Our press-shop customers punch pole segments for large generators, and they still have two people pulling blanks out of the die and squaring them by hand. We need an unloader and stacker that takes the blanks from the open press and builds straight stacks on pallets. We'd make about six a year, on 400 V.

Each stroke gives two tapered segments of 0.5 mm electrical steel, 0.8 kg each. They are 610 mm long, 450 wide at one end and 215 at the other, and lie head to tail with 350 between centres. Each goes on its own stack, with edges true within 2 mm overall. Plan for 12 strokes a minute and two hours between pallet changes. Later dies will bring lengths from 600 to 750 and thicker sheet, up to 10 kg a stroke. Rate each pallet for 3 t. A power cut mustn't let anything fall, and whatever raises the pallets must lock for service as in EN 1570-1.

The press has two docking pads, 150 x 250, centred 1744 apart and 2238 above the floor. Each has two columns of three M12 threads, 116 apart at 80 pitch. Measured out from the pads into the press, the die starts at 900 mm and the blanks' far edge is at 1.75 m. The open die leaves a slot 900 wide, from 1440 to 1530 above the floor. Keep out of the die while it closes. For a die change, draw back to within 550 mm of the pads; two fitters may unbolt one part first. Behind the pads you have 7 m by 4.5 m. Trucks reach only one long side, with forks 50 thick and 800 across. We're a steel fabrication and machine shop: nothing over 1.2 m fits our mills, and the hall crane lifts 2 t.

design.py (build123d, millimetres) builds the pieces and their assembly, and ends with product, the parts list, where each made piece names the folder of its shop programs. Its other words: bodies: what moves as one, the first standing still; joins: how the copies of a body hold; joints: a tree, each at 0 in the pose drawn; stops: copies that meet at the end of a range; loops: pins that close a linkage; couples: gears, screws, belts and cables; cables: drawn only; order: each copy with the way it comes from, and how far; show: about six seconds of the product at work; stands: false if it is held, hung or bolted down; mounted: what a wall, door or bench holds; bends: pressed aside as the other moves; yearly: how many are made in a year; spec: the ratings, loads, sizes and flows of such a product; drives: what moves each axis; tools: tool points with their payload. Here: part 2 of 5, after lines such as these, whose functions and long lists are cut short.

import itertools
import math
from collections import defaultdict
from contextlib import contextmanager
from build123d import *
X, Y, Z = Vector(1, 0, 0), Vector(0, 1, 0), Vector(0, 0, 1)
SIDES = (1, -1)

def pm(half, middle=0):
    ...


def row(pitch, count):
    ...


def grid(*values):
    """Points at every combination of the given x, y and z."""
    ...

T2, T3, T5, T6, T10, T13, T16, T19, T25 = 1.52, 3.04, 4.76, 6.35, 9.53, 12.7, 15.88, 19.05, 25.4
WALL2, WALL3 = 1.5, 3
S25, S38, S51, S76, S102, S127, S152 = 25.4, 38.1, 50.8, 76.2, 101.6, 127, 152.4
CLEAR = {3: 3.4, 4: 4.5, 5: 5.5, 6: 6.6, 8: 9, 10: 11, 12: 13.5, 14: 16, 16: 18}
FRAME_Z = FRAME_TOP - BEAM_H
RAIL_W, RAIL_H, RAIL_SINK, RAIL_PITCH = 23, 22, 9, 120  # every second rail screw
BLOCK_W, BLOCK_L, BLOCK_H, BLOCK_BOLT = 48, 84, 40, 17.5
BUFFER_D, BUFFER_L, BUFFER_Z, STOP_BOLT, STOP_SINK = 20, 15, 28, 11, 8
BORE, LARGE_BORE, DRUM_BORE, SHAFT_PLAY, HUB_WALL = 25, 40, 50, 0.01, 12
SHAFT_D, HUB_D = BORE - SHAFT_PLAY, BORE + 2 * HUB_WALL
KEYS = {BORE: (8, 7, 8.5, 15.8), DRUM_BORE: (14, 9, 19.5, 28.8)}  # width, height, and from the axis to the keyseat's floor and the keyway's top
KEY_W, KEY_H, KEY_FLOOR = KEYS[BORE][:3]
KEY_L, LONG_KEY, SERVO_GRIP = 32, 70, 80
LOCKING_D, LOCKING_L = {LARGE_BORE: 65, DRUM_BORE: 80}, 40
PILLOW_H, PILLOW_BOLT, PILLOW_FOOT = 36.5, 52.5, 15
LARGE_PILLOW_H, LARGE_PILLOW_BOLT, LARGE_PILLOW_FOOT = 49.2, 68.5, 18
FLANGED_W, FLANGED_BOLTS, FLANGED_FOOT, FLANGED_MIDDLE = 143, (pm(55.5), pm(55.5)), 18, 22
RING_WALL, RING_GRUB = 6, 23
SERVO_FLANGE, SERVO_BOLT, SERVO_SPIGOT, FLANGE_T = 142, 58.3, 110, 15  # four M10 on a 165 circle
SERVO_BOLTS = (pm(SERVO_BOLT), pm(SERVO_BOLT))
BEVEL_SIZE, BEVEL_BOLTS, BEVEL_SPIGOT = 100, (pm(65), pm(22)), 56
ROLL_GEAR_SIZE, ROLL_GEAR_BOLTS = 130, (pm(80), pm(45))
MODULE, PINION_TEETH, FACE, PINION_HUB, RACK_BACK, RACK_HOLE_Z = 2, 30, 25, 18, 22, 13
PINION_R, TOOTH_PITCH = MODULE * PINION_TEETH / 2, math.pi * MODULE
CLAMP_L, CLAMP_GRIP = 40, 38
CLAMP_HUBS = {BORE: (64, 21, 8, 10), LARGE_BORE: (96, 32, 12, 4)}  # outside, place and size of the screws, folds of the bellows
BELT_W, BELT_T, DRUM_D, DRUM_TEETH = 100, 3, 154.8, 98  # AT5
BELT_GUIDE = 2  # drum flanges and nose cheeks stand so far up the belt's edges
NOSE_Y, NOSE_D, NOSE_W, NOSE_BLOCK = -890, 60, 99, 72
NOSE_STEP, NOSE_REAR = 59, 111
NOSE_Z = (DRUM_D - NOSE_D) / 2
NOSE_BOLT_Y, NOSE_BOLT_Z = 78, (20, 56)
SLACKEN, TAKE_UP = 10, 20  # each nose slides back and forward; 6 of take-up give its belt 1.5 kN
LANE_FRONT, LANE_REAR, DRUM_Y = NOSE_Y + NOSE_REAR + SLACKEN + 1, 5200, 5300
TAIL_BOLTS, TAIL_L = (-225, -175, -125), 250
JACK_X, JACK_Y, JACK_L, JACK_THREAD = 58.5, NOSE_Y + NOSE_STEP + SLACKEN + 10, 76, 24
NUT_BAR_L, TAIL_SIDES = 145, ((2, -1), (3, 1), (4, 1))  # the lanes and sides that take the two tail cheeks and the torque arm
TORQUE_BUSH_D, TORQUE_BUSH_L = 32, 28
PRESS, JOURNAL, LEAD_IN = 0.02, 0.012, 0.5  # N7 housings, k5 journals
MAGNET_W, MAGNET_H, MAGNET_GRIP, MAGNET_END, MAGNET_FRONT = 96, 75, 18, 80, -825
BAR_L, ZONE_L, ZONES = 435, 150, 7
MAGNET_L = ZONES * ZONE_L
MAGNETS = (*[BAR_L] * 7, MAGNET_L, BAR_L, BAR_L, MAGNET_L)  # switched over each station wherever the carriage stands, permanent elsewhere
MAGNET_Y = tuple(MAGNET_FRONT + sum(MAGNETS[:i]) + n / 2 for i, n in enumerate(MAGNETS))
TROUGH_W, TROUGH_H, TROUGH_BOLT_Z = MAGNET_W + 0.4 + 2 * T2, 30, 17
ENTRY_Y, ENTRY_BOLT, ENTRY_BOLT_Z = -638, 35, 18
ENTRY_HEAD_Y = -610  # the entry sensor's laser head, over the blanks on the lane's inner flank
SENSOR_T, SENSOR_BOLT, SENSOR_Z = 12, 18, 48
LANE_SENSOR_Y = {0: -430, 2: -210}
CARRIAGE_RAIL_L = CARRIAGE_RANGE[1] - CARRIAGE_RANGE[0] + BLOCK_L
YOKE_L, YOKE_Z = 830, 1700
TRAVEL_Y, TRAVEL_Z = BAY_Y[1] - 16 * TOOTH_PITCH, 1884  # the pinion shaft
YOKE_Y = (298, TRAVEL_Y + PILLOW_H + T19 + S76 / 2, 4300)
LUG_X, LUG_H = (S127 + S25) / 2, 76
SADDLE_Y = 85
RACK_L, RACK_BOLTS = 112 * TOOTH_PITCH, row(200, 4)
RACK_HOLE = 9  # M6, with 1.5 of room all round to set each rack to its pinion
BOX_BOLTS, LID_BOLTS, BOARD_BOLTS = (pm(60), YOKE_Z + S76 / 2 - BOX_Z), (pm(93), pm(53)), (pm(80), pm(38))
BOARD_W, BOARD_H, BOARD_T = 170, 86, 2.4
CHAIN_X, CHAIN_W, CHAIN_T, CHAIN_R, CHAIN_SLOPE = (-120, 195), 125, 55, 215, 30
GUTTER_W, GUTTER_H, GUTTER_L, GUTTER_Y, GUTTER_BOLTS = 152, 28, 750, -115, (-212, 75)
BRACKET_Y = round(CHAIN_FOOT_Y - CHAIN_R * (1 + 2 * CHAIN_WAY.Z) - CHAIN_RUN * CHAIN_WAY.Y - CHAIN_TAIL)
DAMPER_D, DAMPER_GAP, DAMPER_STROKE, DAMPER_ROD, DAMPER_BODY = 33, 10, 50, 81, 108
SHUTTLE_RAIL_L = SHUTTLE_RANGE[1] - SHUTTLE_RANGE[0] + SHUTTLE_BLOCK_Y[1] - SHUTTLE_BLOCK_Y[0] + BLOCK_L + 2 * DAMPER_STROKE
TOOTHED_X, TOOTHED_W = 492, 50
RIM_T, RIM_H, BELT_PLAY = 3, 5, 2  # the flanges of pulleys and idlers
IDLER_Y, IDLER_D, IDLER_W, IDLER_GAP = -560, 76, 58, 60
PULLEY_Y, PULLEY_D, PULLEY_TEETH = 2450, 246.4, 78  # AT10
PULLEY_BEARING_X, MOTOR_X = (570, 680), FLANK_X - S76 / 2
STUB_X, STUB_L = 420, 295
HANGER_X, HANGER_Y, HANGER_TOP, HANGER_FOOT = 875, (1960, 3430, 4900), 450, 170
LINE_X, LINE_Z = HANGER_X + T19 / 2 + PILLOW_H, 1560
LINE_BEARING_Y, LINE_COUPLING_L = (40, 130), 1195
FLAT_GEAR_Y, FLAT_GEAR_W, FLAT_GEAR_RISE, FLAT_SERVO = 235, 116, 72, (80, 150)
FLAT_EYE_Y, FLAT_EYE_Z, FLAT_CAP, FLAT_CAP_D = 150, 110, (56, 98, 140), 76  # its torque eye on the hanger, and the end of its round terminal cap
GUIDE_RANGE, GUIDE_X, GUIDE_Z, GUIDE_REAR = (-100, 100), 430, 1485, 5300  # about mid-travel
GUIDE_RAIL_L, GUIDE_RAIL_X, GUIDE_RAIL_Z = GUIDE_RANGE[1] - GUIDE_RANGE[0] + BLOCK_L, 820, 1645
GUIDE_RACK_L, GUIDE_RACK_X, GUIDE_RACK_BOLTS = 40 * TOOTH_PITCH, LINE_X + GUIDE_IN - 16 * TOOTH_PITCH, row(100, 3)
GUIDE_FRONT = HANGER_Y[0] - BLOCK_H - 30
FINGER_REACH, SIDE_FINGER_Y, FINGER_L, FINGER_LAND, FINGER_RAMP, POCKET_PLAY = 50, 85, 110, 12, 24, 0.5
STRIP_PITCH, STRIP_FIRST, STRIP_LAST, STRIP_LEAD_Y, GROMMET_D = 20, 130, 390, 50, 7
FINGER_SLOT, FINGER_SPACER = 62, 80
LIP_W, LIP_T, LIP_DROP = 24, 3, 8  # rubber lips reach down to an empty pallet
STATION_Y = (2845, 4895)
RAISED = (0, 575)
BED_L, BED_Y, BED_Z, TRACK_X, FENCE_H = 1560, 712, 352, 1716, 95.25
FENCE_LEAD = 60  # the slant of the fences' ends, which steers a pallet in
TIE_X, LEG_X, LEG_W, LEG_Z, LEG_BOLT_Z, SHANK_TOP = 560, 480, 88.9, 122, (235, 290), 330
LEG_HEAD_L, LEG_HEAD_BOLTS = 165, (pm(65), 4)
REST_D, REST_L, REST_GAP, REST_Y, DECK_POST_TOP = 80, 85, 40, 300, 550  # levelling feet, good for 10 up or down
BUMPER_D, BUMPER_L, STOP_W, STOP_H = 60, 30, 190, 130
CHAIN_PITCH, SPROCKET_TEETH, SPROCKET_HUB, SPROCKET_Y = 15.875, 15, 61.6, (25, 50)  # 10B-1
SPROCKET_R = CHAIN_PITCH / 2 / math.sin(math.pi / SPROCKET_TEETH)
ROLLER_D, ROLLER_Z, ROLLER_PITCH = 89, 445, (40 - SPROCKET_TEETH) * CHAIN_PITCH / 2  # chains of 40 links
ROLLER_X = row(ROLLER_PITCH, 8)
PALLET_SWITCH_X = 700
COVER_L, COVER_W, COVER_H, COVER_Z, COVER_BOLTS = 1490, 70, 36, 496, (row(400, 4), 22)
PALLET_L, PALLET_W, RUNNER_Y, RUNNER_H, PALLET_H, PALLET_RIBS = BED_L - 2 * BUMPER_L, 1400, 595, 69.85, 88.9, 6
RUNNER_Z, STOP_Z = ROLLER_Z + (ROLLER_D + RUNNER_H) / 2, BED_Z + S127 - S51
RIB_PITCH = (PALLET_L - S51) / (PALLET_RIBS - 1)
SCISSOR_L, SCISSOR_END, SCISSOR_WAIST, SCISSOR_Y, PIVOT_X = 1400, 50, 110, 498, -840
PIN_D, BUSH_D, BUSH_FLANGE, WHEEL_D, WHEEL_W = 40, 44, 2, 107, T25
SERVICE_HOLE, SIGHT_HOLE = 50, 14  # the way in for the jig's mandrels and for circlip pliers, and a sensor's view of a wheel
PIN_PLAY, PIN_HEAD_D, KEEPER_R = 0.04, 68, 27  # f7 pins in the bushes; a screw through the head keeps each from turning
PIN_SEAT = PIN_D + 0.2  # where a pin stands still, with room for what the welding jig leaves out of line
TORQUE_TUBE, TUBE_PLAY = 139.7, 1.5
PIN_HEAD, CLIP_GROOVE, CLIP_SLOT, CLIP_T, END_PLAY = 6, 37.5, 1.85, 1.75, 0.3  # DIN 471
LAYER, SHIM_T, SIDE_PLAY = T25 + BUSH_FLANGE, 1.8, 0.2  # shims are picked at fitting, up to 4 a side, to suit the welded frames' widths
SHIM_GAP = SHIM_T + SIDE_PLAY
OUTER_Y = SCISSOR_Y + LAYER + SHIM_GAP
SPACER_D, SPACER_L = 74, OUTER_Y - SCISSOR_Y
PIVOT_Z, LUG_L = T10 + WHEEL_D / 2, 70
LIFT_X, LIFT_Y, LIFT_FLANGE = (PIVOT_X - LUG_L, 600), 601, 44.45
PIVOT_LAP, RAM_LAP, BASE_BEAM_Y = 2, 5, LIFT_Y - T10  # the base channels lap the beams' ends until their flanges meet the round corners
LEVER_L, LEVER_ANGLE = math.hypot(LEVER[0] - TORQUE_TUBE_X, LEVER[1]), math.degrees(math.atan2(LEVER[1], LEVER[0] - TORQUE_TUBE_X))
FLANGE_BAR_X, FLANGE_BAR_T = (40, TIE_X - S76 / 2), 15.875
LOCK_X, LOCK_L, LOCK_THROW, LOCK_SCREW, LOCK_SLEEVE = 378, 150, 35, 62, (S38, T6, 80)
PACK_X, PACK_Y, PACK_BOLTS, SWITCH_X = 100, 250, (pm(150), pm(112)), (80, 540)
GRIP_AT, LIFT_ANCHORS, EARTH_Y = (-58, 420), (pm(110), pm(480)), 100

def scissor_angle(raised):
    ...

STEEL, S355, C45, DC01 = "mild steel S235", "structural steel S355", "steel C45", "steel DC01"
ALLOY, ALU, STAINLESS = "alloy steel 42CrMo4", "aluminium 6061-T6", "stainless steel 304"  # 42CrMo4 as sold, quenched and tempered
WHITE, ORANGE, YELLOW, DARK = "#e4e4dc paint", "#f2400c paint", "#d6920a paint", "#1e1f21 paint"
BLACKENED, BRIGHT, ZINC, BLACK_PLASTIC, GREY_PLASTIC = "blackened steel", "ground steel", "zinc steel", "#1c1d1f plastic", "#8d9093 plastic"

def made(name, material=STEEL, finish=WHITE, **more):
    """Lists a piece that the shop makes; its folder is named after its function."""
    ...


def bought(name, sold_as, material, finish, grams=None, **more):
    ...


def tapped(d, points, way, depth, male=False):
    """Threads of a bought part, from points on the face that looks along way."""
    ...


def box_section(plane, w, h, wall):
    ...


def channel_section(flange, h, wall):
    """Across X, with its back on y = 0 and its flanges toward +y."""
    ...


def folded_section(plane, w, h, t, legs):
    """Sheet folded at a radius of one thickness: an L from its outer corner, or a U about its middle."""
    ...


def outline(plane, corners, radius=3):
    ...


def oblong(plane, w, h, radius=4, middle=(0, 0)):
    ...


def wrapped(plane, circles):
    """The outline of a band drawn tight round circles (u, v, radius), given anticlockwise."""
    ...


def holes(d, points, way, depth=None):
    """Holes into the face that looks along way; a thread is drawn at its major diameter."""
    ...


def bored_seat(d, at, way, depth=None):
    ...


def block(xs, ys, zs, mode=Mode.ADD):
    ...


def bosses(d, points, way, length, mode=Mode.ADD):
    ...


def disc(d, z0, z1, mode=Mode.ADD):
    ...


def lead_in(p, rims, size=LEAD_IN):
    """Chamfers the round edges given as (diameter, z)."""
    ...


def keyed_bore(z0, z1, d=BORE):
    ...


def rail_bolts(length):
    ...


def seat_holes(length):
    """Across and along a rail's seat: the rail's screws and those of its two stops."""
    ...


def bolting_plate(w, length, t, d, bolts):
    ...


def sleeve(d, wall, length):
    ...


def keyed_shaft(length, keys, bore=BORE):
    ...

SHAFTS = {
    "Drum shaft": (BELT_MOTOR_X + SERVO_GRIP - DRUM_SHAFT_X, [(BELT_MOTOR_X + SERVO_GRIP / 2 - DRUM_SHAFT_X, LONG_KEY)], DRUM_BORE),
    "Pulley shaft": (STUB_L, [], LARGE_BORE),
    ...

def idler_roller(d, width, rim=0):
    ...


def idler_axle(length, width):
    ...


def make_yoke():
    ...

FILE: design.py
@made("Yoke saddle")
def make_yoke_saddle():
    """Faced first; both saddles of a yoke are clamped face down on the welding table while their risers are welded on."""
    with BuildPart() as p:
        extrude(oblong(Plane.XY, 90, 160, middle=(0, SADDLE_Y / 2)), T13)
        holes(CLEAR[6], grid(pm(BLOCK_BOLT), pm(BLOCK_BOLT, SADDLE_Y), 0), Z)
    return p.part


@made("Gear stand")
def make_gear_stand():
    back, low = PILLOW_H + T19, YOKE_Z + 10 - TRAVEL_Z
    with BuildPart() as p:
        extrude(outline(Plane.YZ, [(back - 40, low), (back, low), (back, 82), (-50, 82), (-50, -82)]), -T13)
        holes(BEVEL_SPIGOT, [(0, 0, 0)], X)
        holes(8, grid(0, *BEVEL_BOLTS[::-1]), X)
    return p.part


@made("Bearing stand")
def make_bearing_stand():
    low = YOKE_Z + 10 - TRAVEL_Z
    with BuildPart() as p:
        extrude(oblong(Plane.XZ, 60, 75 - low, middle=(0, (75 + low) / 2)), -T19)
        holes(10, grid(0, 0, pm(PILLOW_BOLT)), Y)
    return p.part


@made("Gutter bar")
def make_gutter_bar():
    with BuildPart() as p:
        extrude(oblong(Plane.XY, 496, 56, middle=(21, 0)), T13)
        holes(CLEAR[6], grid(GUTTER_BOLTS, 0, 0), Z)
    return p.part


@made("Rear yoke")
def make_rear_yoke():
    with BuildPart() as p:
        add(make_yoke())
        holes(6, grid(GUTTER_BOLTS, 0, S76 / 2), Z, 2 * T6)
    return p.part


@made("Chain gutter")
def make_chain_gutter():
    with BuildPart() as p:
        extrude(folded_section(Plane.XZ, GUTTER_W, GUTTER_H, T3, 2), GUTTER_L / 2, both=True)
        holes(CLEAR[6], [(x, BRACKET_Y - y - YOKE_Y[2] - GUTTER_Y, 0) for x, y, _ in chain_bolts(CHAIN_W)], Z)
    return p.part


MAGNET_BOLT_Y = [y + d for y, n in zip(MAGNET_Y, MAGNETS) for d in pm(n / 2 - MAGNET_END)]


@made("Lane beam")
def make_lane_beam():
    with BuildPart() as p:
        extrude(box_section(Plane.XZ.offset(-LANE_FRONT), S127, S76, T5), LANE_FRONT - LANE_REAR)
        holes(CLEAR[8], grid(0, MAGNET_BOLT_Y, -S76 / 2), -Z, 2 * T5)
        for s in SIDES:
            holes(CLEAR[12], grid(s * S127 / 2, [DRUM_Y + y for y in TAIL_BOLTS], 0), s * X, 2 * T5)
        holes(4, grid(S127 / 2, pm(ENTRY_BOLT, ENTRY_Y), ENTRY_BOLT_Z - S76 / 2), X, 2 * T5)
        holes(4, grid(S127 / 2, [y + d for y in LANE_SENSOR_Y.values() for d in pm(SENSOR_BOLT)], SENSOR_Z - S76 / 2), X, 2 * T5)
        holes(4, grid(-S127 / 2, pm(SENSOR_BOLT, ENTRY_HEAD_Y), SENSOR_Z - S76 / 2), -X, 2 * T5)
    return p.part


@made("Magnet strip")
def make_magnet_strip():
    """Backs the lane beam's floor for the magnets' screws."""
    with BuildPart() as p:
        block(pm(T19 / 2), (LANE_FRONT, LANE_REAR), (0, T10))
        holes(8, grid(0, MAGNET_BOLT_Y, 0), Z)
    return p.part


@made("Nut bar")
def make_nut_bar():
    """Backs the lane beam's wall for the tail cheek's screws."""
    with BuildPart() as p:
        block(pm(T13 / 2), (LANE_REAR - NUT_BAR_L - DRUM_Y, LANE_REAR - DRUM_Y), pm(S38 / 2))
        holes(12, grid(0, TAIL_BOLTS, 0), X)
    return p.part


@made("Nose block")
def make_nose_block():
    with BuildPart() as p:
        block(pm(S102 / 2), (-NOSE_BLOCK, 0), (0, S76))
        for s in SIDES:
            holes(8, grid(s * S102 / 2, NOSE_Y + NOSE_BOLT_Y - LANE_FRONT, NOSE_BOLT_Z), s * X, 16)
    return p.part


@made("Lane lug")
def make_lane_lug():
    with BuildPart() as p:
        block(pm(S25 / 2), pm(S51 / 2), (-LUG_H, 0))
        holes(10, [(0, 0, 0)], Z, 28)
    return p.part


@made("Jack lug")
def make_jack_lug():
    """The nose cheek slides on it; the head of its screw pushes the cheek forward."""
    with BuildPart() as p:
        block(pm(T19 / 2), (0, JACK_L), pm(T19 / 2))
        holes(8, [(0, 0, 0)], Y)
        holes(CLEAR[8], [(0, JACK_L, 0)], Y, JACK_L - JACK_THREAD)
    return p.part


@made("Nose cheek", finish=BLACKENED)
def make_nose_cheek():
    r, high = NOSE_D / 2 + BELT_GUIDE, DRUM_D / 2 + BELT_GUIDE
    with BuildPart() as p:
        with BuildSketch(Plane.YZ) as s:
            Polygon((-r, -high), (NOSE_STEP, -high), (NOSE_STEP, 0), (NOSE_REAR, 0), (NOSE_REAR, high), (-r, high), align=None)
            fillet(s.vertices().filter_by_position(Axis.X, 0, NOSE_REAR), 2)
            fillet(s.vertices().group_by(Axis.X)[0], r)
            with Locations(*grid(NOSE_BOLT_Y + (TAKE_UP - SLACKEN) / 2, NOSE_BOLT_Z)):
                SlotCenterToCenter(SLACKEN + TAKE_UP, CLEAR[8], mode=Mode.SUBTRACT)
        extrude(amount=T13 / 2, both=True)
        holes(CLEAR[8], grid(0, 0, pm(NOSE_Z)), X)
    return p.part


@made("Nose roller", ALU, "aluminium")
def make_nose_roller():
    return idler_roller(NOSE_D, NOSE_W)


@made("Nose axle", C45, "steel")
def make_nose_axle():
    return idler_axle(S102, NOSE_W)


@made("Tail cheek", finish=BLACKENED)
def make_tail_cheek():
    """Carries one of the drum shaft's two bearings."""
    half = FLANGED_W / 2 + 4
    with BuildPart() as p:
        extrude(outline(Plane.YZ, [(-half, -half), (half, -half), (half, half), (-TAIL_L, half), (-TAIL_L, 0), (-half - 40, 0)], 6), T19 / 2, both=True)
        holes(DRUM_BORE + 20, [(0, 0, 0)], X)
        holes(14, grid(0, *FLANGED_BOLTS), X)
        holes(CLEAR[12], grid(0, TAIL_BOLTS, S76 / 2), X)
    return p.part


@made("Torque arm", finish=BLACKENED)
def make_torque_arm():
    """The belt motor rides on the drum shaft; this arm only keeps it from turning."""
    half, eye = SERVO_FLANGE / 2 + 2, TAIL_BOLTS[1] - TORQUE_BUSH_D
    with BuildPart() as p:
        extrude(outline(Plane.YZ, [(-half, -half), (half, -half), (half, half), (eye, half), (eye, 10)], 6), -T13)
        holes(SERVO_SPIGOT, [(0, 0, 0)], X)
        holes(10, grid(0, *SERVO_BOLTS), X)
        bored_seat(TORQUE_BUSH_D, (0, TAIL_BOLTS[1], S76 / 2), X)
    return p.part


def slide_trough(length):
    """Covers a magnet of that length; the belt slides on it."""
    with BuildPart() as p:
        extrude(folded_section(Plane.XZ, TROUGH_W, TROUGH_H, T2, 2), length / 2 - 0.5, both=True)
        holes(CLEAR[5], [(0, 0, TROUGH_BOLT_Z + T2)], X)
    return p.part


@made("Short trough", STAINLESS, "stainless steel")
def make_short_trough():
    return slide_trough(BAR_L)


@made("Long trough", STAINLESS, "stainless steel")
def make_long_trough():
    return slide_trough(MAGNET_L)


@made("Magnet board", "FR4", "green")
def make_magnet_board():
    with BuildPart() as p:
        block(pm(BOARD_W / 2), pm(BOARD_H / 2), (0, BOARD_T))
        holes(3.2, grid(*BOARD_BOLTS, 0), Z)
    return p.part


# ======================================================================== Side guides

@made("Shaft hanger")
def make_shaft_hanger():
    top = FRAME_Z - LINE_Z
    with BuildPart() as p:
        extrude(outline(Plane.YZ, [(0, -80), (HANGER_FOOT, -80), (HANGER_FOOT, 85), (HANGER_TOP, top - 40), (HANGER_TOP, top), (0, top)]), T19 / 2, both=True)
        holes(10, grid(0, LINE_BEARING_Y, pm(PILLOW_BOLT)), X)
    return p.part


@made("Block shelf")
def make_block_shelf():
    with BuildPart() as p:
        extrude(oblong(Plane.XZ, 2 * (HANGER_X - GUIDE_RAIL_X) + T19, 60), T13)
        holes(CLEAR[6], grid(pm(BLOCK_BOLT), 0, pm(BLOCK_BOLT)), Y)
    return p.part


@made("Torque boss")
def make_torque_boss():
    """Holds the torque eye of the gearmotor, which rides on the rear line shaft."""
    with BuildPart() as p:
        disc(S38, 0, PILLOW_H - TORQUE_BUSH_L / 2)
        holes(12, [(0, 0, 0)], Z)
    return p.part


@made("Guide slide")
def make_guide_slide():
    """A gooseneck from the rail and rack down to the guide bar; its origin is the middle of the rail."""
    toe, neck, low, rack = GUIDE_X + S51, 635, GUIDE_Z, LINE_Z + PINION_R + 4
    corners = [(toe, low), (neck + 70, low), (neck + 70, rack), (1050, rack), (1050, 1668), (neck, 1668), (neck, low + S38), (toe, low + S38)]
    with BuildPart() as p:
        extrude(outline(Plane.XZ, [(x - GUIDE_RAIL_X, z - GUIDE_RAIL_Z) for x, z in corners]), T13 / 2, both=True)
        holes(6, [(along, 0, across) for across, along in seat_holes(GUIDE_RAIL_L)], Y)
        holes(6, grid([GUIDE_RACK_X - GUIDE_RAIL_X + x for x in GUIDE_RACK_BOLTS], 0, LINE_Z + PINION_R + RACK_HOLE_Z - GUIDE_RAIL_Z), Y)
    return p.part


@made("Guide bar")
def make_guide_bar():
    with BuildPart() as p:
        extrude(box_section(Plane.XZ.offset(-GUIDE_FRONT), S51, S38, WALL3), GUIDE_FRONT - GUIDE_REAR)
        holes(GROMMET_D, grid(0, [y + STRIP_LEAD_Y for y in STATION_Y], 0), X)  # for the stack sensors' leads
    return p.part


@made("Finger strip")
def make_finger_strip():
    """Its rows of holes let each stop finger be set to its flank of the blank."""
    with BuildPart() as p:
        block(pm(T13 / 2), pm(STRIP_LAST + STRIP_PITCH), pm(S25 / 2))
        holes(8, grid(0, [s * y for s in SIDES for y in range(STRIP_FIRST, STRIP_LAST + 1, STRIP_PITCH)], 0), X)
        holes(4, grid(0, pm(SENSOR_BOLT), 0), X)
        holes(GROMMET_D, [(0, STRIP_LEAD_Y, 0)], X)
    return p.part


def finger_outline(length):
    """Its land stands on x = 0, and looks toward -x."""
    return outline(Plane.XZ, [(0, 0), (length, 0), (length, S38), (FINGER_RAMP, S38), (0, FINGER_LAND)], 1.5)


@made("Side finger")
def make_side_finger():
    with BuildPart() as p:
        extrude(finger_outline(FINGER_REACH - T13), T6 / 2, both=True)
    return p.part


@made("Stop finger", finish=BLACKENED)
def make_stop_finger():
    with BuildPart() as p:
        extrude(finger_outline(FINGER_L), T6 / 2, both=True)
        with BuildSketch(Plane.XZ):
            with Locations((FINGER_SLOT, S38 / 2)):
                SlotCenterToCenter(2 * STRIP_PITCH, CLEAR[8])
        extrude(amount=T6, both=True, mode=Mode.SUBTRACT)
    return p.part


@made("Finger spacer", ALU, "aluminium")
def make_finger_spacer():
    with BuildPart() as p:
        block(pm(FINGER_SPACER / 2), pm(S38 / 2), pm(S25 / 2))
        holes(CLEAR[10], grid(0, pm(STRIP_PITCH / 2), 0), X)
    return p.part


@made("Finger lip", "rubber NBR", "black rubber")
def make_finger_lip():
    with BuildPart() as p:
        extrude(outline(Plane.XZ, [(0, -LIP_DROP), (LIP_W, -LIP_DROP), (LIP_W, FINGER_LAND), (0, FINGER_LAND)], 1), LIP_T / 2, both=True)
    return p.part


# ======================================================================== Scissor lifts

def wheel_channel(ends):
    pins = [PIVOT_X, *(PIVOT_X + SCISSOR_L * math.cos(math.radians(scissor_angle(z))) for z in RAISED)]
    with BuildPart() as p:
        for end in ends:
            extrude(channel_section(LIFT_FLANGE, S127, T10), end - sum(LIFT_X) / 2)
        holes(SERVICE_HOLE, grid([x - sum(LIFT_X) / 2 for x in pins], 0, 0), -Y)
    return p.part


@made("Lift channel", S355, ORANGE)
def make_lift_channel():
    return wheel_channel(LIFT_X)


@made("Base channel", S355, ORANGE)
def make_base_channel():
    """Ties the ram beam to the pivot beam. Each end is welded all round: the web with a fillet on each side, the flanges in flare grooves, filled flush."""
    with BuildPart() as p:
        add(wheel_channel((LIFT_X[0] - PIVOT_LAP, LIFT_X[1] + RAM_LAP)))
        holes(LOCK_SLEEVE[0], [(LOCK_X - sum(LIFT_X) / 2, 0, 0)], -Y)
    return p.part


@made("Switch channel", S355, ORANGE)
def make_switch_channel():
    """The upper lift sensor looks down through the flange at the wheel; the lower one looks up at the deck's channel."""
    with BuildPart() as p:
        add(make_base_channel())
        holes(4, grid([x + d - sum(LIFT_X) / 2 for x in SWITCH_X for d in pm(SENSOR_BOLT)], LIFT_FLANGE / 2, S127 / 2), Z, 2 * T10)
        holes(SIGHT_HOLE, [(SWITCH_X[0] - sum(LIFT_X) / 2, LIFT_FLANGE / 2 + 3, S127 / 2)], Z, 2 * T10)
    return p.part


@made("Flange bar", S355, ORANGE)
def make_flange_bar():
    """Backs the deck channel's top flange all along the wheel's path."""
    with BuildPart() as p:
        block(FLANGE_BAR_X, pm(LIFT_FLANGE / 2), (0, FLANGE_BAR_T))
    return p.part


@made("Lock sleeve", S355, ORANGE)
def make_lock_sleeve():
    d, wall, _ = LOCK_SLEEVE
    with BuildPart() as p:
        add(sleeve(*LOCK_SLEEVE))
        holes(6, [(d / 2, 0, LOCK_SCREW)], X, 2 * wall)
    return p.part


@made("Lock bolt", ALLOY, BRIGHT)
def make_lock_bolt():
    """Pushed in behind a lower wheel, it blocks the raised deck for service (EN 1570-1); a thumb screw in its groove keeps it."""
    return keyed_shaft(*SHAFTS["Lock bolt"])


@made("Lift end tube", finish=ORANGE)
def make_lift_end_tube():
    with BuildPart() as p:
        extrude(box_section(Plane.XZ, S76, S127, T6), LIFT_Y, both=True)
    return p.part


@made("Pivot beam", S355, ORANGE)
def make_pivot_beam():
    with BuildPart() as p:
        extrude(box_section(Plane.XZ, S76, S127, T10), BASE_BEAM_Y, both=True)
    return p.part


@made("Ram beam", S355, ORANGE)
def make_ram_beam():
    """The cylinder's 141 kN bend it to 160 MPa."""
    with BuildPart() as p:
        extrude(box_section(Plane.XZ, S152, S127, T13), BASE_BEAM_Y, both=True)
    return p.part


# Every lug, lever, arm and boss is bored before welding, and is welded on with a mandrel through each pair of bores
def pin_seat(x):
    bored_seat(PIN_SEAT, (x, -T25 / 2, 0), -Y)
    holes(6, [(x - KEEPER_R, 0, 0)], Y)


@made("Pivot lug", S355, ORANGE)
def make_pivot_lug():
    with BuildPart() as p:
        with BuildSketch(Plane.XZ):
            Circle(SCISSOR_END)
            Rectangle(LUG_L, 2 * SCISSOR_END, align=(Align.MAX, Align.CENTER))
        extrude(amount=T25 / 2, both=True)
        pin_seat(0)
    return p.part


@made("Pack plate", finish=ORANGE)
def make_pack_plate():
    with BuildPart() as p:
        add(bolting_plate(340, 2 * (LIFT_Y - LIFT_FLANGE), T6, 6, (PACK_BOLTS[0], [PACK_Y + y for y in PACK_BOLTS[1]])))
        holes(6, [(GRIP_AT[0] - PACK_X, GRIP_AT[1] + 18, 0)], Z)
        holes(CLEAR[12], grid(*LIFT_ANCHORS, 0), Z)  # for M12 floor anchors
    return p.part


def scissor_arm(bushes):
    """Bored at the pivot, the crossing and the wheel: the first so many for bushes, the others for pins."""
    waist, bores = (SCISSOR_L / 2, 0, SCISSOR_WAIST), (0, SCISSOR_L / 2, SCISSOR_L)
    with BuildPart() as p:
        extrude(wrapped(Plane.XZ, [(0, 0, SCISSOR_END), waist, (SCISSOR_L, 0, SCISSOR_END), waist]), T25 / 2, both=True)
        for x in bores[:bushes]:
            bored_seat(BUSH_D, (x, -T25 / 2, 0), -Y)
        for x in bores[bushes:]:
            pin_seat(x)
    return p.part


@made("Scissor arm", S355, ORANGE)
def make_scissor_arm():
    return scissor_arm(1)


@made("Outer scissor arm", S355, ORANGE)
def make_outer_scissor_arm():
    return scissor_arm(2)


@made("Torque tube", S355, ORANGE)
def make_torque_tube():
    with BuildPart() as p:
        extrude(box_section(Plane.XZ, TORQUE_TUBE, TORQUE_TUBE, T13), SCISSOR_Y, both=True)
    return p.part


@made("Ram lever", S355, ORANGE)
def make_ram_lever():
    window = TORQUE_TUBE + TUBE_PLAY
    with BuildPart() as p:
        extrude(wrapped(Plane.XZ, [(0, 0, SCISSOR_WAIST), (LEVER_L, 0, 46)]), T25 / 2, both=True)
        extrude(oblong(Plane.XZ.rotated((0, LEVER_ANGLE, 0)), window, window, 2 * T13, (-TUBE_PLAY / 2, TUBE_PLAY / 2)), T25, both=True, mode=Mode.SUBTRACT)
        pin_seat(LEVER_L)
    return p.part


@made("Inner brace", finish=ORANGE)
def make_inner_brace():
    with BuildPart() as p:
        extrude(box_section(Plane.XZ, S76, S76, T6), SCISSOR_Y, both=True)
    return p.part


@made("Outer brace", finish=ORANGE)
def make_outer_brace():
    with BuildPart() as p:
        extrude(box_section(Plane.XZ, S76, S76, T6), OUTER_Y, both=True)
    return p.part


PIN_GRIPS = {
    "Pivot pin": T25 + LAYER + SHIM_GAP,
    "Foot pin": T25 + 2 * LAYER + SHIM_GAP,
    "Upper wheel pin": T25 + 2 * LAYER + SHIM_GAP,
    "Lower wheel pin": T25 + LAYER,
    "Ram pin": T25 + 3 * LAYER,
}


def lift_pin(grip):
    groove, d = grip + END_PLAY, PIN_D - PIN_PLAY
    with BuildPart() as p:
        disc(PIN_HEAD_D, -PIN_HEAD, 0)
        disc(d, 0, groove + 6)
        lead_in(p, [(PIN_HEAD_D, -PIN_HEAD), (d, groove + 6)], 1)
        disc(PIN_HEAD_D, groove, groove + CLIP_SLOT, Mode.SUBTRACT)
        disc(CLIP_GROOVE, groove, groove + CLIP_SLOT)
        holes(CLEAR[6], [(-KEEPER_R, 0, 0)], Z)
    return p.part


@made("Pivot pin", ALLOY, "steel")
def make_pivot_pin():
    return lift_pin(PIN_GRIPS["Pivot pin"])


@made("Upper wheel pin", ALLOY, "steel")
@made("Foot pin", ALLOY, "steel")
def make_foot_pin():
    return lift_pin(PIN_GRIPS["Foot pin"])


@made("Ram pin", ALLOY, "steel")
def make_ram_pin():
    return lift_pin(PIN_GRIPS["Ram pin"])


@made("Lower wheel pin", ALLOY, "steel")
def make_lower_wheel_pin():
    return lift_pin(PIN_GRIPS["Lower wheel pin"])


def ring(outside, inside, length):
    with BuildPart() as p:
        disc(outside, 0, length)
        Hole(inside / 2)
        lead_in(p, grid((inside, outside), (0, length)))
    return p.part


@made("Lift wheel", C45, "steel")
def make_lift_wheel():
    return ring(WHEEL_D, BUSH_D, WHEEL_W)


@made("Wheel spacer", S355, ORANGE)
def make_wheel_spacer():
    """A boss on the inner arm, which carries the wheel's pin out past the outer arm."""
    return ring(SPACER_D, PIN_SEAT, SPACER_L)


# ======================================================================== Roller beds and pallets

@made("Deck rail", finish=ORANGE)
def make_bed_rail():
    with BuildPart() as p:
        extrude(channel_section(S38, S127, T6), BED_L / 2, both=True)
        holes(CLEAR[12], grid(ROLLER_X, 0, ROLLER_Z - BED_Z - S127 / 2), -Y)
    return p.part


@made("Track rail")
def make_track_rail():
    with BuildPart() as p:
        add(make_bed_rail())
        holes(CLEAR[8], grid([x + d for x in pm(LEG_X) for d in LEG_HEAD_BOLTS[0]], S38 / 2 + LEG_HEAD_BOLTS[1], -S127 / 2), -Z, 2 * T6)
    return p.part


@made("Track fence")
@made("Deck fence", finish=ORANGE)
def make_bed_fence():
    with BuildPart() as p:
        extrude(channel_section(S25, FENCE_H, T5), BED_L / 2 + 1, both=True)
        for s in SIDES:
            split(bisect_by=Plane((s * BED_L / 2, S25, 0), z_dir=(-s * X).rotate(Axis.Z, -s * FENCE_LEAD)))
        holes(4, grid(COVER_BOLTS[0], 0, COVER_Z + COVER_BOLTS[1] - BED_Z - S127 - FENCE_H / 2), -Y)
        holes(4, grid([x + d for x in pm(PALLET_SWITCH_X) for d in pm(SENSOR_BOLT)], S25 / 2, FENCE_H / 2), Z, 2 * T5)
    return p.part


@made("Track tie")
@made("Deck tie", finish=ORANGE)
def make_bed_tie():
    with BuildPart() as p:
        extrude(box_section(Plane.XZ, S76, S38, T5), BED_Y, both=True)
    return p.part


@made("Track stop")
@made("Deck stop", finish=ORANGE)
def make_pallet_stop():
    """Carries a bumper in front of one runner; a truck's forks pass between the two."""
    with BuildPart() as p:
        extrude(oblong(Plane.YZ, STOP_W, STOP_H, middle=(BED_Y + S38 - STOP_W / 2 - RUNNER_Y, STOP_Z + STOP_H / 2 - RUNNER_Z)), T13 / 2, both=True)
        holes(10, [(0, 0, 0)], X)
    return p.part


@made("Track stop beam")
@made("Deck stop beam", finish=ORANGE)
def make_stop_beam():
    """Backs both stops, below the rollers' tops."""
    with BuildPart() as p:
        extrude(box_section(Plane.XZ, S76, S51, WALL3), BED_Y, both=True)
    return p.part


@made("Leg foot", finish=DARK)
@made("Rest block", finish=ORANGE)
def make_rest_block():
    """Takes a levelling foot."""
    with BuildPart() as p:
        block(pm(S76 / 2), pm(S51 / 2), (0, S38))
        holes(16, [(0, 0, 0)], Z)
    return p.part


@made("Track motor plate")
@made("Deck motor plate", finish=ORANGE)
def make_bed_motor_plate():
    with BuildPart() as p:
        extrude(oblong(Plane.XZ, 140, 2 * (BED_Z - ROLLER_Z + ROLLER_PITCH)), T13)
        holes(BEVEL_SPIGOT, [(0, 0, 0)], Y)
        holes(8, grid(ROLL_GEAR_BOLTS[1], 0, ROLL_GEAR_BOLTS[0]), Y)
    return p.part


@made("Track chain cover")
@made("Deck chain cover", finish=ORANGE)
def make_chain_cover():
    with BuildPart() as p:
        extrude(folded_section(Plane.XZ, COVER_W, COVER_H, T2, 1), COVER_L / 2, both=True)
        holes(CLEAR[4], grid(0, *COVER_BOLTS), X)
    return p.part


@made("Deck post", finish=ORANGE)
def make_deck_post():
    """Stands the lowered deck's open end on the floor, level with the track."""
    with BuildPart() as p:
        extrude(box_section(Plane.XY.offset(DECK_POST_TOP), S76, S76, WALL3), REST_GAP + S38 - DECK_POST_TOP)
    return p.part


@made("Leg head")
def make_leg_head():
    return bolting_plate(LEG_HEAD_L, 64, T10, 8, LEG_HEAD_BOLTS)

@made("Track leg")
def make_track_leg():
    with BuildPart() as p:
        extrude(box_section(Plane.XY.offset(LEG_Z), LEG_W, S51, T5), BED_Z - T10 - LEG_Z)
        holes(CLEAR[10], grid(0, S51 / 2, LEG_BOLT_Z), Y, 2 * T5)
    return p.part


@made("Leg shank", finish=DARK)
def make_leg_shank():
    with BuildPart() as p:
        extrude(box_section(Plane.XY.offset(SHANK_TOP), S76, S38, T5), REST_GAP + S38 - SHANK_TOP)
        holes(CLEAR[10], grid(0, S38 / 2, LEG_BOLT_Z), Y, 2 * T5)
    return p.part


@made("Leg nut bar", finish=DARK)
def make_leg_nut_bar():
    with BuildPart() as p:
        block(pm(S38 / 2), (-T13, 0), (LEG_BOLT_Z[0] - 20, SHANK_TOP))
        holes(10, grid(0, 0, LEG_BOLT_Z), Y)
    return p.part


@made("Pallet runner", finish=ORANGE)
def make_pallet_runner():
    with BuildPart() as p:
        extrude(box_section(Plane.YZ, S51, RUNNER_H, T5), PALLET_L / 2 - T10, both=True)
        holes(6.5, [(0, 0, RUNNER_H / 2)], Z, 2 * T5)  # weld vent
    return p.part


@made("Runner cap", finish=ORANGE)
def make_runner_cap():
    """Meets the bumper and props the end bar; its weld, dressed to a chamfer, leads the runner onto each roller."""
    high = RUNNER_H - 3 + PALLET_H - S38
    with BuildPart() as p:
        extrude(oblong(Plane.YZ, S51 - 6, high, 6, (0, 3 + (high - RUNNER_H) / 2)), T10 / 2, both=True)
    return p.part


@made("Pallet side", finish=ORANGE)
def make_pallet_side():
    with BuildPart() as p:
        extrude(box_section(Plane.YZ, S76, PALLET_H, WALL3), PALLET_L / 2 - T3, both=True)
        holes(6.5, [(0, 0, -PALLET_H / 2)], -Z, 2 * WALL3)  # weld vent
    return p.part


@made("Side cap", DC01, ORANGE)
def make_side_cap():
    with BuildPart() as p:
        extrude(oblong(Plane.YZ, S76, PALLET_H, 2 * WALL3), T3 / 2, both=True)
    return p.part


@made("Pallet end bar", finish=ORANGE)
def make_pallet_end_bar():
    with BuildPart() as p:
        extrude(box_section(Plane.XZ, S51, S38, WALL3), PALLET_W / 2 - S76, both=True)
    return p.part


@made("Pallet rib", finish=ORANGE)
def make_pallet_rib():
    with BuildPart() as p:
        extrude(box_section(Plane.XZ, S51, PALLET_H, WALL3), PALLET_W / 2 - S76, both=True)
    return p.part


@made("Pallet sheet", DC01, ORANGE)
def make_pallet_sheet():
    with BuildPart() as p:
        extrude(oblong(Plane.XY, RIB_PITCH - 0.4, PALLET_W - 10, 2), T3)
    return p.part


# ======================================================================== Bought: guides, bearings and drives

def rail_section(play=0):
    w, waist, h = RAIL_W / 2 + play, 8.3 + play, RAIL_H + play
    half = [(w, 0), (w, 10 + play), (waist, 12.8 + play), (waist, 15 - play), (w, 17.6 - play), (w, h)]
    return outline(Plane.XZ, half + [(-x, z) for x, z in half[::-1]], 0)


def make_profile_rail(length):
    with BuildPart() as p:
        extrude(rail_section(), length / 2, both=True)
        with Locations(*grid(0, rail_bolts(length), RAIL_H)):
            CounterBoreHole(3.5, 5.5, RAIL_SINK)
    return p.part


BLOCK_HOLES = grid(pm(BLOCK_BOLT), pm(BLOCK_BOLT), BLOCK_H)
RAILS = {"Shuttle": SHUTTLE_RAIL_L, "Carriage": CARRIAGE_RAIL_L, "Guide": GUIDE_RAIL_L}


def make_rail_block():
    with BuildPart() as p:
        block(pm(BLOCK_W / 2), pm(29), (5.5, BLOCK_H))
        block(pm(BLOCK_W / 2 - 1), pm(BLOCK_L / 2), (5.5, BLOCK_H - 2))  # end caps with wipers
        extrude(rail_section(0.05), BLOCK_L, both=True, mode=Mode.SUBTRACT)
        holes(6, BLOCK_HOLES, Z, 9)
    return p.part


for kind, length in RAILS.items():
    sold_as = f"profile rail and carriage 25, standard, {length} long, 26.5 kN"
    bought(f"{kind} rail", sold_as, "bearing steel", BRIGHT, round(3.2 * length))(make_profile_rail)
    bought(f"{kind} block", sold_as, "bearing steel", BRIGHT, 510, threads=tapped(6, BLOCK_HOLES, Z, 9))(make_rail_block)


def rubber_buffer(d, length, stud):
    with BuildPart() as p:
        disc(d, 0, length)
        disc(stud, -12, 0)
    return p.part


@bought("Buffer", "rubber buffer 20 x 15 with M6 stud", "rubber", "#b01c22 rubber", 12, threads=tapped(6, [(0, 0, 0)], Z, 12, True))
def make_buffer():
    return rubber_buffer(BUFFER_D, BUFFER_L, 6)


# Two stop a full pallet (35 J, and 4.4 kN from the rollers) in 9 mm, with 16 kN
@bought("Bumper", "rubber buffer 60 x 30 with M10 stud, 900 N/mm", "rubber", "black rubber", 160, threads=tapped(10, [(0, 0, 0)], Z, 12, True))
def make_bumper():
    return rubber_buffer(BUMPER_D, BUMPER_L, 10)


@bought("Levelling foot", "steel swivel foot M16, 85 high, base 80 with two fixing holes, 25 kN", "steel", ZINC, 450, threads=tapped(16, [(0, 0, REST_L)], Z, REST_L - 20, True))
def make_levelling_foot():
    with BuildPart() as p:
        revolve(outline(Plane.XZ, [(0, 0), (REST_D / 2, 0), (REST_D / 2, 6), (22, 6), (13, 12), (0, 12)], 0), Axis.Z)
        extrude(hexagon(17, 12), 8)
        disc(16, 12, REST_L)
        holes(CLEAR[8], grid(0, pm(30), 0), Z)
    return p.part


PILLOW = "housed ball bearing P205 with a grub screw, shaft 25, bolts 105 apart"


@bought("Pillow block", PILLOW, "cast iron", DARK, 680)
def make_pillow_block():
    with BuildPart() as p:
        extrude(oblong(Plane.XZ.offset(PILLOW_H), 140, 38, 8), -PILLOW_FOOT)
        extrude(outline(Plane.XY, [(-41, -25), (41, -25), (33, 5), (-33, 5)], 0), 11, both=True)
        disc(69, *pm(13.5))
        Hole(16.9)
        holes(13, grid(pm(PILLOW_BOLT), 0, 0), Y)
        bosses(7, [(0, 33, 0)], Y, 9)  # grease nipple
    return p.part


GRUB = (0, 16.85, 19)


@bought("Pillow block ring", PILLOW, "bearing steel 100Cr6", BRIGHT, 110, threads=tapped(6, [GRUB], Y, GRUB[1] - BORE / 2))
def make_pillow_block_ring():
    with BuildPart() as p:
        disc(2 * GRUB[1], -14, 24)
        Hole(BORE / 2)
        holes(6, [GRUB], Y, 10)
    return p.part


LARGE_PILLOW = "housed ball bearing P208 with a grub screw, self-aligning, shaft 40, bolts 137 apart, 29.6 kN"
FLANGED = "flanged ball bearing F210 with a grub screw, self-aligning, shaft 50, bolts 111 apart, 35 kN"


@bought("Large pillow block", LARGE_PILLOW, "cast iron", DARK, 1720)
def make_large_pillow_block():
    with BuildPart() as p:
        extrude(oblong(Plane.XZ.offset(LARGE_PILLOW_H), 184, 54, 10), -LARGE_PILLOW_FOOT)
        extrude(outline(Plane.XY, [(-52, -35), (52, -35), (47, 5), (-47, 5)], 0), 14, both=True)
        disc(98, *pm(17.5))
        Hole(LARGE_BORE / 2 + RING_WALL + 0.05)
        holes(17, grid(pm(LARGE_PILLOW_BOLT), 0, 0), Y)
        bosses(7, [(0, 47, 0)], Y, 10)  # grease nipple
    return p.part


@bought("Drum bearing", FLANGED, "cast iron", DARK, 2100)
def make_drum_bearing():
    with BuildPart() as p:
        extrude(oblong(Plane.XY, FLANGED_W, FLANGED_W, 14), FLANGED_FOOT)
        disc(112, 0, 40)
        Hole(DRUM_BORE / 2 + RING_WALL + 0.05)
        holes(CLEAR[14], grid(*FLANGED_BOLTS, 0), Z)
        bosses(7, [(54, 0, 29)], X, 10)  # grease nipple
    return p.part


def grub_thread(bore):
    return tapped(8, [(0, bore / 2 + RING_WALL, RING_GRUB)], Y, RING_WALL)


@bought("Large pillow block ring", LARGE_PILLOW, "bearing steel 100Cr6", BRIGHT, 280, threads=grub_thread(LARGE_BORE))
@bought("Drum bearing inner ring", FLANGED, "bearing steel 100Cr6", BRIGHT, 380, threads=grub_thread(DRUM_BORE))
def make_large_bearing_ring(bore):
    with BuildPart() as p:
        disc(bore + 2 * RING_WALL, -19, 30)
        Hole(bore / 2)
        holes(8, [(0, bore / 2 + RING_WALL, RING_GRUB)], Y, 10)
    return p.part


@bought("Pulley locking bush", "self-centring taper locking bush 40 x 65 x 40, clamps shaft and hub, 900 N m", "steel", "steel", 600)
@bought("Drum locking bush", "self-centring taper locking bush 50 x 80 x 40, clamps shaft and hub, 1400 N m", "steel", "steel", 900)
def make_locking_bush(bore):
    with BuildPart() as p:
        add(ring(LOCKING_D[bore] + PRESS, bore - SHAFT_PLAY - PRESS, LOCKING_L))  # as its screws draw it tight
        with PolarLocations((LOCKING_D[bore] + bore) / 4, 8):
            Cylinder(5, 6, align=(Align.CENTER, Align.CENTER, Align.MAX))
    return p.part


@bought("Torque bush", "rubber-metal bush 12 x 32, inner sleeve 28 long", "steel", "black rubber", 75)
def make_torque_bush():
    with BuildPart() as p:
        disc(20, 0, TORQUE_BUSH_L)
        disc(TORQUE_BUSH_D + 2 * PRESS, *pm(10, TORQUE_BUSH_L / 2))
        Hole(6.1)
    return p.part


# With its payload, rotor and pulleys the shuttle brings 690 J at full speed, and the servo may add 175 J; two dampers take 1240 J
@bought("Damper", "hydraulic safety shock absorber M33 x 1.5, stroke 50, 620 J", "steel", BLACKENED, 600,
        threads=tapped(DAMPER_D, [(0, 0, -DAMPER_ROD)], Z, DAMPER_BODY, True))
def make_damper():
    with BuildPart() as p:
        disc(DAMPER_D, -DAMPER_ROD - DAMPER_BODY, -DAMPER_ROD)
        disc(10, -DAMPER_ROD, 0)
        disc(25, -16, 0)
        lead_in(p, [(25, 0)], 2)
    return p.part


@bought("Damper nut", "slotted lock ring M33 x 1.5", "steel", BLACKENED, 22, threads=tapped(DAMPER_D, [(0, 0, 0)], -Z, 6.5))
def make_damper_nut():
    with BuildPart() as p:
        add(sleeve(DAMPER_D + 8, 4, 6.5))
        with PolarLocations(DAMPER_D / 2 + 4, 4):
            Box(3, 5, 14, mode=Mode.SUBTRACT)
    return p.part


def make_bearing_ring(size, inner):
    bore, outside, width = size
    between = bore + 0.32 * (outside - bore)
    return ring(between, bore, width) if inner else ring(outside, between + 0.1, width)


for ring_name in ("inner", "outer"):
    bought(f"Idler bearing {ring_name} ring", "BEARING 6204", "bearing steel 100Cr6", BRIGHT)(make_bearing_ring)


def parallel_key(length, bore):
    width, high, floor, _ = KEYS[bore]
    with BuildPart() as p:
        with BuildSketch(Plane.YZ.offset(floor)):
            SlotOverall(length, width, rotation=90)
        extrude(amount=high)
    return p.part


@bought("Key", f"parallel key DIN 6885 A 8 x 7 x {KEY_L}", C45, "steel", 13)
def make_key():
    return parallel_key(KEY_L, BORE)


@bought("Long key", f"parallel key DIN 6885 A 14 x 9 x {LONG_KEY}", C45, "steel", 66)
def make_long_key():
    return parallel_key(LONG_KEY, DRUM_BORE)


def servo_plugs(size, length):
    """Where the power and encoder leads leave a servo."""
    return [(size / 2 + 26, 52, length - 110), (size / 2 + 26, 52, length - 30)]


def servo_case(size, gear, length):
    """Planetary gearbox and servo in line, along z from the flange's face."""
    with BuildPart() as p:
        extrude(oblong(Plane.XY.offset(gear), size, size, 12), length - gear - 55)
        with Locations(*grid(row(18, 5), pm(size / 2), (gear + length - 55) / 2)):
            Box(6, 8, length - gear - 135, mode=Mode.SUBTRACT)  # cooling grooves
        holes(28, grid(pm(SERVO_BOLT + 4), pm(SERVO_BOLT + 4), 0), Z)  # room for the key
        disc(size + 22, gear, length, Mode.INTERSECT)
        disc(size - 30, gear, length)  # encoder cap
        disc(128, 0, gear)
        extrude(oblong(Plane.XY, SERVO_FLANGE, SERVO_FLANGE, 8), FLANGE_T)
        disc(SERVO_SPIGOT - 0.6, -2.5, 0)
        disc(OUTPUT_D + 0.1, -3, SERVO_GRIP + 7, Mode.SUBTRACT)
        holes(CLEAR[10], grid(*SERVO_BOLTS, 0), Z, FLANGE_T)
        for x, y, z in servo_plugs(size, length):
            bosses(24, [(40, 0, z)], X, x - 40)
            bosses(28, [(x, y, z)], -Y, y + 16)
    return p.part


SHUTTLE_MOTOR, BELT_MOTOR, OUTPUT_D = (155, 320, 710), (142, 125, 430), DRUM_BORE + 2 * HUB_WALL
SHUTTLE_SERVO = "servo gearmotor 400 V 5 kW 3000 rpm, planetary gearbox 12:1, plain shaft 40 on taper roller bearings for 10 kN radial, brake, absolute encoder"
BELT_SERVO = "servo gearmotor 400 V 3 kW 3000 rpm, planetary gearbox 10:1, keyed hollow shaft 50 with set screw, absolute encoder"
BEVEL_SERVO = "servo gearmotor 400 V 0.75 kW 3000 rpm, bevel gearbox 20:1, keyed hollow shaft 25 with set screw, brake, absolute encoder"
FLAT_GEAR_SERVO = "servo gearmotor 400 V 0.75 kW 3000 rpm, shaft-mounted helical gearbox 20:1, keyed hollow shaft 25 with set screw, brake, absolute encoder"
ROLL_MOTOR = "three-phase geared motor 400 V 0.75 kW 1450 rpm, helical bevel 45:1, keyed shaft 25, brake"


@bought("Shuttle motor", SHUTTLE_SERVO, "steel", DARK, 40000)
def make_shuttle_motor():
    return servo_case(*SHUTTLE_MOTOR)


@bought("Belt motor", BELT_SERVO, "steel", DARK, 22000)
def make_belt_motor():
    with BuildPart() as p:
        add(servo_case(*BELT_MOTOR))
        disc(OUTPUT_D + 2, *pm(6, SERVO_SET), Mode.SUBTRACT)
        bosses(11, [(0, 0, SERVO_SET)], -X, SERVO_FLANGE, Mode.SUBTRACT)  # way in for the set screw
    return p.part


def hub_thread(z, bore=BORE):
    return tapped(8, [(-bore / 2 - HUB_WALL, 0, z)], -X, HUB_WALL)


SERVO_SET, BEVEL_SET = 40, BEVEL_SIZE + 9


def hollow_output(d, length, set_z, bore=BORE):
    hub = bore + 2 * HUB_WALL
    with BuildPart() as p:
        disc(d, 0, length)
        disc(hub, *pm(8, set_z))
        keyed_bore(0, length, bore)
        holes(8, [(-hub / 2, 0, set_z)], -X, hub / 2)
    return p.part


@bought("Shuttle motor output", SHUTTLE_SERVO, "steel", BRIGHT, 3200)
def make_shuttle_motor_output():
    with BuildPart() as p:
        disc(OUTPUT_D, 0, SERVO_GRIP)
        disc(LARGE_BORE - SHAFT_PLAY, STUB_X - MOTOR_X, 0)
        lead_in(p, [(LARGE_BORE - SHAFT_PLAY, STUB_X - MOTOR_X)], 1)
    return p.part


@bought("Belt motor output", BELT_SERVO, "steel", BRIGHT, 1500, threads=hub_thread(SERVO_SET, DRUM_BORE))
def make_belt_motor_output():
    return hollow_output(OUTPUT_D, SERVO_GRIP + 5, SERVO_SET, DRUM_BORE)


def bevel_case(size, bolts, motor, length, round_motor):
    """A right-angle gearbox on z = 0, with its motor along y."""
    at = Plane.XZ.offset(-size / 2)
    with BuildPart() as p:
        extrude(oblong(Plane.XY, size, size, 12), size)
        extrude(oblong(Plane.XY, 2 * bolts[0][1] + 24, size - 10, 8), FLANGE_T)
        extrude(oblong(at, motor, motor, motor / 2 - 1 if round_motor else 8, (0, size / 2 + 4)), -length)
        block((0, motor / 2 + 26), pm(22, size / 2 + length - 45), pm(22, size / 2 + 4))  # terminal box
        disc(BEVEL_SPIGOT - 0.6, -3, 0)
        Hole(20.05)
        holes(CLEAR[8], grid(*bolts, 0), Z, FLANGE_T)
    return p.part


@bought("Setting motor", BEVEL_SERVO, "aluminium", DARK, 7500)
def make_setting_motor():
    return bevel_case(BEVEL_SIZE, BEVEL_BOLTS, 80, 150, False)


@bought("Guide motor", FLAT_GEAR_SERVO, "aluminium", DARK, 7500)
def make_guide_motor():
    """The output lies on z and x points up; the servo stands behind the gearbox, the torque eye ahead of it."""
    (size, length), eye = FLAT_SERVO, (FLAT_EYE_Z, FLAT_EYE_Y - FLAT_GEAR_Y)
    with BuildPart() as p:
        top, half = FLAT_GEAR_RISE + FLAT_GEAR_W / 2 - 12, FLAT_GEAR_W / 2 - 12
        extrude(wrapped(Plane.XY, [(0, 0, 42), (12, -half, 12), (top, -half, 12), (top, half, 12), (12, half, 12)]), BEVEL_SIZE, dir=Z)
        extrude(oblong(Plane.XY.offset(BEVEL_SIZE), size, size, 8, (FLAT_GEAR_RISE, 0)), length)
        bosses(FLAT_CAP_D, [FLAT_CAP], -Y, FLAT_CAP[1] - size / 4)
        chamfer(p.edges().sort_by(Axis.Y)[-1], 5)
        extrude(wrapped(Plane.XZ, [(*eye, 24), (FLAT_EYE_Z - 20, 36, 36)]), 10, both=True)
        holes(TORQUE_BUSH_D, [(eye[0], 0, eye[1])], Y)
        disc(40.1, 0, BEVEL_SIZE, Mode.SUBTRACT)
    return p.part


@bought("Guide motor output", FLAT_GEAR_SERVO, "steel", BRIGHT, 750, threads=hub_thread(BEVEL_SET))
@bought("Setting motor output", BEVEL_SERVO, "steel", BRIGHT, 750, threads=hub_thread(BEVEL_SET))
def make_setting_motor_output():
    return hollow_output(40, BEVEL_SET + 8, BEVEL_SET)


@bought("Roller motor", ROLL_MOTOR, "aluminium", "#77797a paint", 19000)
def make_roller_motor():
    return bevel_case(ROLL_GEAR_SIZE, ROLL_GEAR_BOLTS, 124, 260, True)


@bought("Roller motor shaft", ROLL_MOTOR, "steel", BRIGHT, 1500)
def make_roller_motor_shaft():
    with BuildPart() as p:
        disc(40, 0, ROLL_GEAR_SIZE)
        disc(SHAFT_D, -74, 0)
        block((0, KEY_FLOOR + KEY_H), pm(KEY_W / 2), (-70, -38))
    return p.part


def sprocket_teeth(z):
    with BuildSketch(Plane.XY.offset(z)) as s:
        Circle(SPROCKET_R + 3)
        with PolarLocations(SPROCKET_R + 1, SPROCKET_TEETH):
            Circle(6.1, mode=Mode.SUBTRACT)
    return s.sketch


SPROCKET_SET, PINION_SET = 20, FACE - 2 + PINION_HUB / 2


@bought("Motor sprocket", "shouldered chain wheel for 10B-1, z 15, bore 25, keyway 8", C45, "steel", 560, threads=hub_thread(SPROCKET_SET))
def make_motor_sprocket():
    with BuildPart() as p:
        extrude(sprocket_teeth(0), 4.5, both=True)
        disc(SPROCKET_HUB, *pm(10))
        disc(HUB_D, 0, 30)
        keyed_bore(-10, 30)
        holes(8, [(-HUB_D / 2, 0, SPROCKET_SET)], -X, HUB_D / 2)
    return p.part


@bought("Roller chain", "roller chain 10B-1, simplex, 40 pitches", "steel", "grey steel", 600)
def make_roller_chain():
    with BuildPart() as p:
        for r, mode in ((2 * SPROCKET_R - SPROCKET_HUB / 2, Mode.ADD), (SPROCKET_HUB / 2, Mode.SUBTRACT)):
            extrude(wrapped(Plane.XY, [(0, 0, r), (ROLLER_PITCH, 0, r)]), 8.2, both=True, mode=mode)
        block(pm(2 * ROLLER_PITCH), pm(ROLLER_PITCH), pm(4.8), Mode.SUBTRACT)
        bosses(10.16, grid([ROLLER_PITCH / 2 + x for x in row(CHAIN_PITCH, 10)], pm(SPROCKET_R), -4.8), Z, 9.6)
    return p.part


CONVEYOR_ROLLER = "conveyor roller 89 x 3, 1424 between rails, two 10B-1 sprockets, sealed ball bearings"


@bought("Roller", CONVEYOR_ROLLER, "steel", "#4a4442 paint", 10000)
def make_roller():
    with BuildPart() as p:
        disc(ROLLER_D, 72 - BED_Y, BED_Y - 7)
        disc(SPROCKET_HUB, 7 - BED_Y, 72 - BED_Y)
        for z in SPROCKET_Y:
            extrude(sprocket_teeth(z - BED_Y), 4.5, both=True)
        disc(ROLLER_D - 6, 95 - BED_Y, BED_Y - 30, Mode.SUBTRACT)
        Hole(10.05)
    return p.part


@bought("Roller axle", CONVEYOR_ROLLER, "steel", "steel", 3500, threads=[t for s in SIDES for t in tapped(12, [(0, 0, s * BED_Y)], s * Z, 24)])
def make_roller_axle():
    with BuildPart() as p:
        disc(20, *pm(BED_Y))
        for s in SIDES:
            holes(12, [(0, 0, s * BED_Y)], s * Z, 24)
    return p.part


def timing_pulley(d, teeth, belt_w, rim, shaft):
    pitch, half = math.pi * d / teeth, (belt_w + BELT_PLAY) / 2
    with BuildPart() as p:
        with BuildSketch():
            Circle(d / 2)
            with PolarLocations(d / 2, teeth):
                Rectangle(0.5 * pitch, 0.55 * pitch, mode=Mode.SUBTRACT)
        extrude(amount=half, both=True)
        for s in SIDES:
            bosses(d + 2 * rim, [(0, 0, s * half)], s * Z, RIM_T)
        Hole(LOCKING_D[shaft] / 2)
    return p.part


@bought("Shuttle pulley", "timing pulley AT10, 78 teeth, with flanges for a 50 belt, bore 65", ALU, "aluminium", 5200)
def make_shuttle_pulley():
    with BuildPart() as p:
        add(timing_pulley(PULLEY_D, PULLEY_TEETH, TOOTHED_W, RIM_H, LARGE_BORE))
        with PolarLocations(83, 6):
            Hole(25)
    return p.part


@bought("Drive drum", "timing pulley AT5, 98 teeth, with flanges for a 100 belt, bore 80", ALU, "aluminium", 3950)
def make_drive_drum():
    return timing_pulley(DRUM_D, DRUM_TEETH, BELT_W, BELT_GUIDE, DRUM_BORE)


def endless_belt(wheels, width):
    with BuildPart() as p:
        extrude(wrapped(Plane.YZ, [(y, z, r + BELT_T) for y, z, r in wheels]), width / 2, both=True)
        extrude(wrapped(Plane.YZ, wheels), width, both=True, mode=Mode.SUBTRACT)
    return p.part


@bought("Shuttle belt", "timing belt AT10, 50 wide, polyurethane with steel cords, from the roll", "TPU", "#eeeeea plastic", 2000)
def make_shuttle_belt():
    """Its two ends lie in the sled's two clamps."""
    return endless_belt([(IDLER_Y, IDLER_D / 2, IDLER_D / 2), (PULLEY_Y, PULLEY_D / 2, PULLEY_D / 2)], TOOTHED_W)


@bought("Lane belt", "timing belt AT5, 100 wide, polyurethane with steel cords and polyamide fabric on the teeth, 2564 teeth, welded endless on its lane", "TPU", "#f4f4f2 plastic", 4400)
def make_lane_belt():
    """The magnets draw its steel cords up against the troughs with ten times its weight, so the lower run doesn't sag."""
    return endless_belt([(NOSE_Y, NOSE_Z, NOSE_D / 2), (NOSE_Y, -NOSE_Z, NOSE_D / 2), (DRUM_Y, 0, DRUM_D / 2)], BELT_W)


@bought("Pinion", "spur gear module 2, 30 teeth, hardened, bore 25, keyway 8", C45, BLACKENED, 600, threads=hub_thread(PINION_SET))
def make_pinion():
    base, root, tip = PINION_R * math.cos(math.radians(20)), PINION_R - 1.25 * MODULE, PINION_R + MODULE

    def involute(r):
        return math.tan(angle := math.acos(min(base / r, 1))) - angle

    def flank(tooth, r, s):
        turn = 2 * math.pi * tooth / PINION_TEETH + s * ((TOOTH_PITCH / 4 - 0.06) / PINION_R + involute(PINION_R) - involute(r))
        return (r * math.cos(turn), r * math.sin(turn))

    with BuildPart() as p:
        with BuildSketch():
            with BuildLine():
                for i in range(PINION_TEETH):
                    for s in SIDES:
                        ThreePointArc(flank(i, root, s), flank(i, PINION_R, s), flank(i, tip, s))
                    Line(flank(i, tip, -1), flank(i, tip, 1))
                    Line(flank(i, root, 1), flank(i + 1, root, -1))
            make_face()
        extrude(amount=FACE - 2, dir=Z)
        disc(HUB_D, 0, FACE - 2 + PINION_HUB)
        keyed_bore(0, FACE + PINION_HUB)
        holes(8, [(-HUB_D / 2, 0, PINION_SET)], -X, HUB_D / 2)
    return p.part


def gear_rack(length, bolts, hole=CLEAR[6]):
    """Along y, teeth down, pitch line on z = 0, a gap in the middle."""
    lean = math.tan(math.radians(20))
    mouth, floor = TOOTH_PITCH / 4 + MODULE * lean, TOOTH_PITCH / 4 - 1.25 * MODULE * lean
    gap = ((-mouth, -MODULE), (-floor, 1.25 * MODULE), (floor, 1.25 * MODULE), (mouth, -MODULE))
    teeth = [(at + y, z) for at in row(TOOTH_PITCH, round(length / TOOTH_PITCH) + 1) for y, z in gap]
    with BuildPart() as p:
        extrude(outline(Plane.YZ, [*teeth[2:-2], (teeth[-3][0], RACK_BACK), (teeth[2][0], RACK_BACK)], 0), FACE / 2, both=True)
        holes(hole, grid(0, bolts, RACK_HOLE_Z), X)
    return p.part


@bought("Carriage rack", "gear rack module 2, 25 x 24, hardened, 704 long, with 9 mm holes", C45, BLACKENED, 3000)
def make_carriage_rack():
    return gear_rack(RACK_L, RACK_BOLTS, RACK_HOLE)


@bought("Guide rack", "gear rack module 2, 25 x 24, hardened, 251 long", C45, BLACKENED, 1050)
def make_guide_rack():
    return gear_rack(GUIDE_RACK_L, GUIDE_RACK_BOLTS)


def coupling_bolts(length, bore, x=0):
    return grid(x, pm(CLAMP_HUBS[bore][1]), pm((length - CLAMP_L) / 2))


def make_spacer_coupling(length, bore):
    """A tube with a steel bellows and the fixed half of a split hub at each end."""
    (d, _, screw, folds), hub = CLAMP_HUBS[bore], length / 2 - CLAMP_L
    neck = hub - 8 - 4 * folds
    half = [(d / 2, length / 2), (d / 2, hub - 8), *((d / 2 - 7 + 6 * (i % 2), hub - 8 - 4 * i) for i in range(folds + 1)), (28, neck), (28, neck - 22), (25, neck - 22)]
    inside = [(bore / 2, length / 2), (bore / 2, hub - 4), (22, hub - 4)]
    with BuildPart() as p:
        revolve(outline(Plane.XZ, half + [(r, -z) for r, z in half[::-1] + inside] + inside[::-1], 0), Axis.Z)
        for s in SIDES:
            block((-d, 0), pm(d), (s * hub, s * length), Mode.SUBTRACT)
        holes(screw, coupling_bolts(length, bore), -X, 2 * screw)
    return p.part
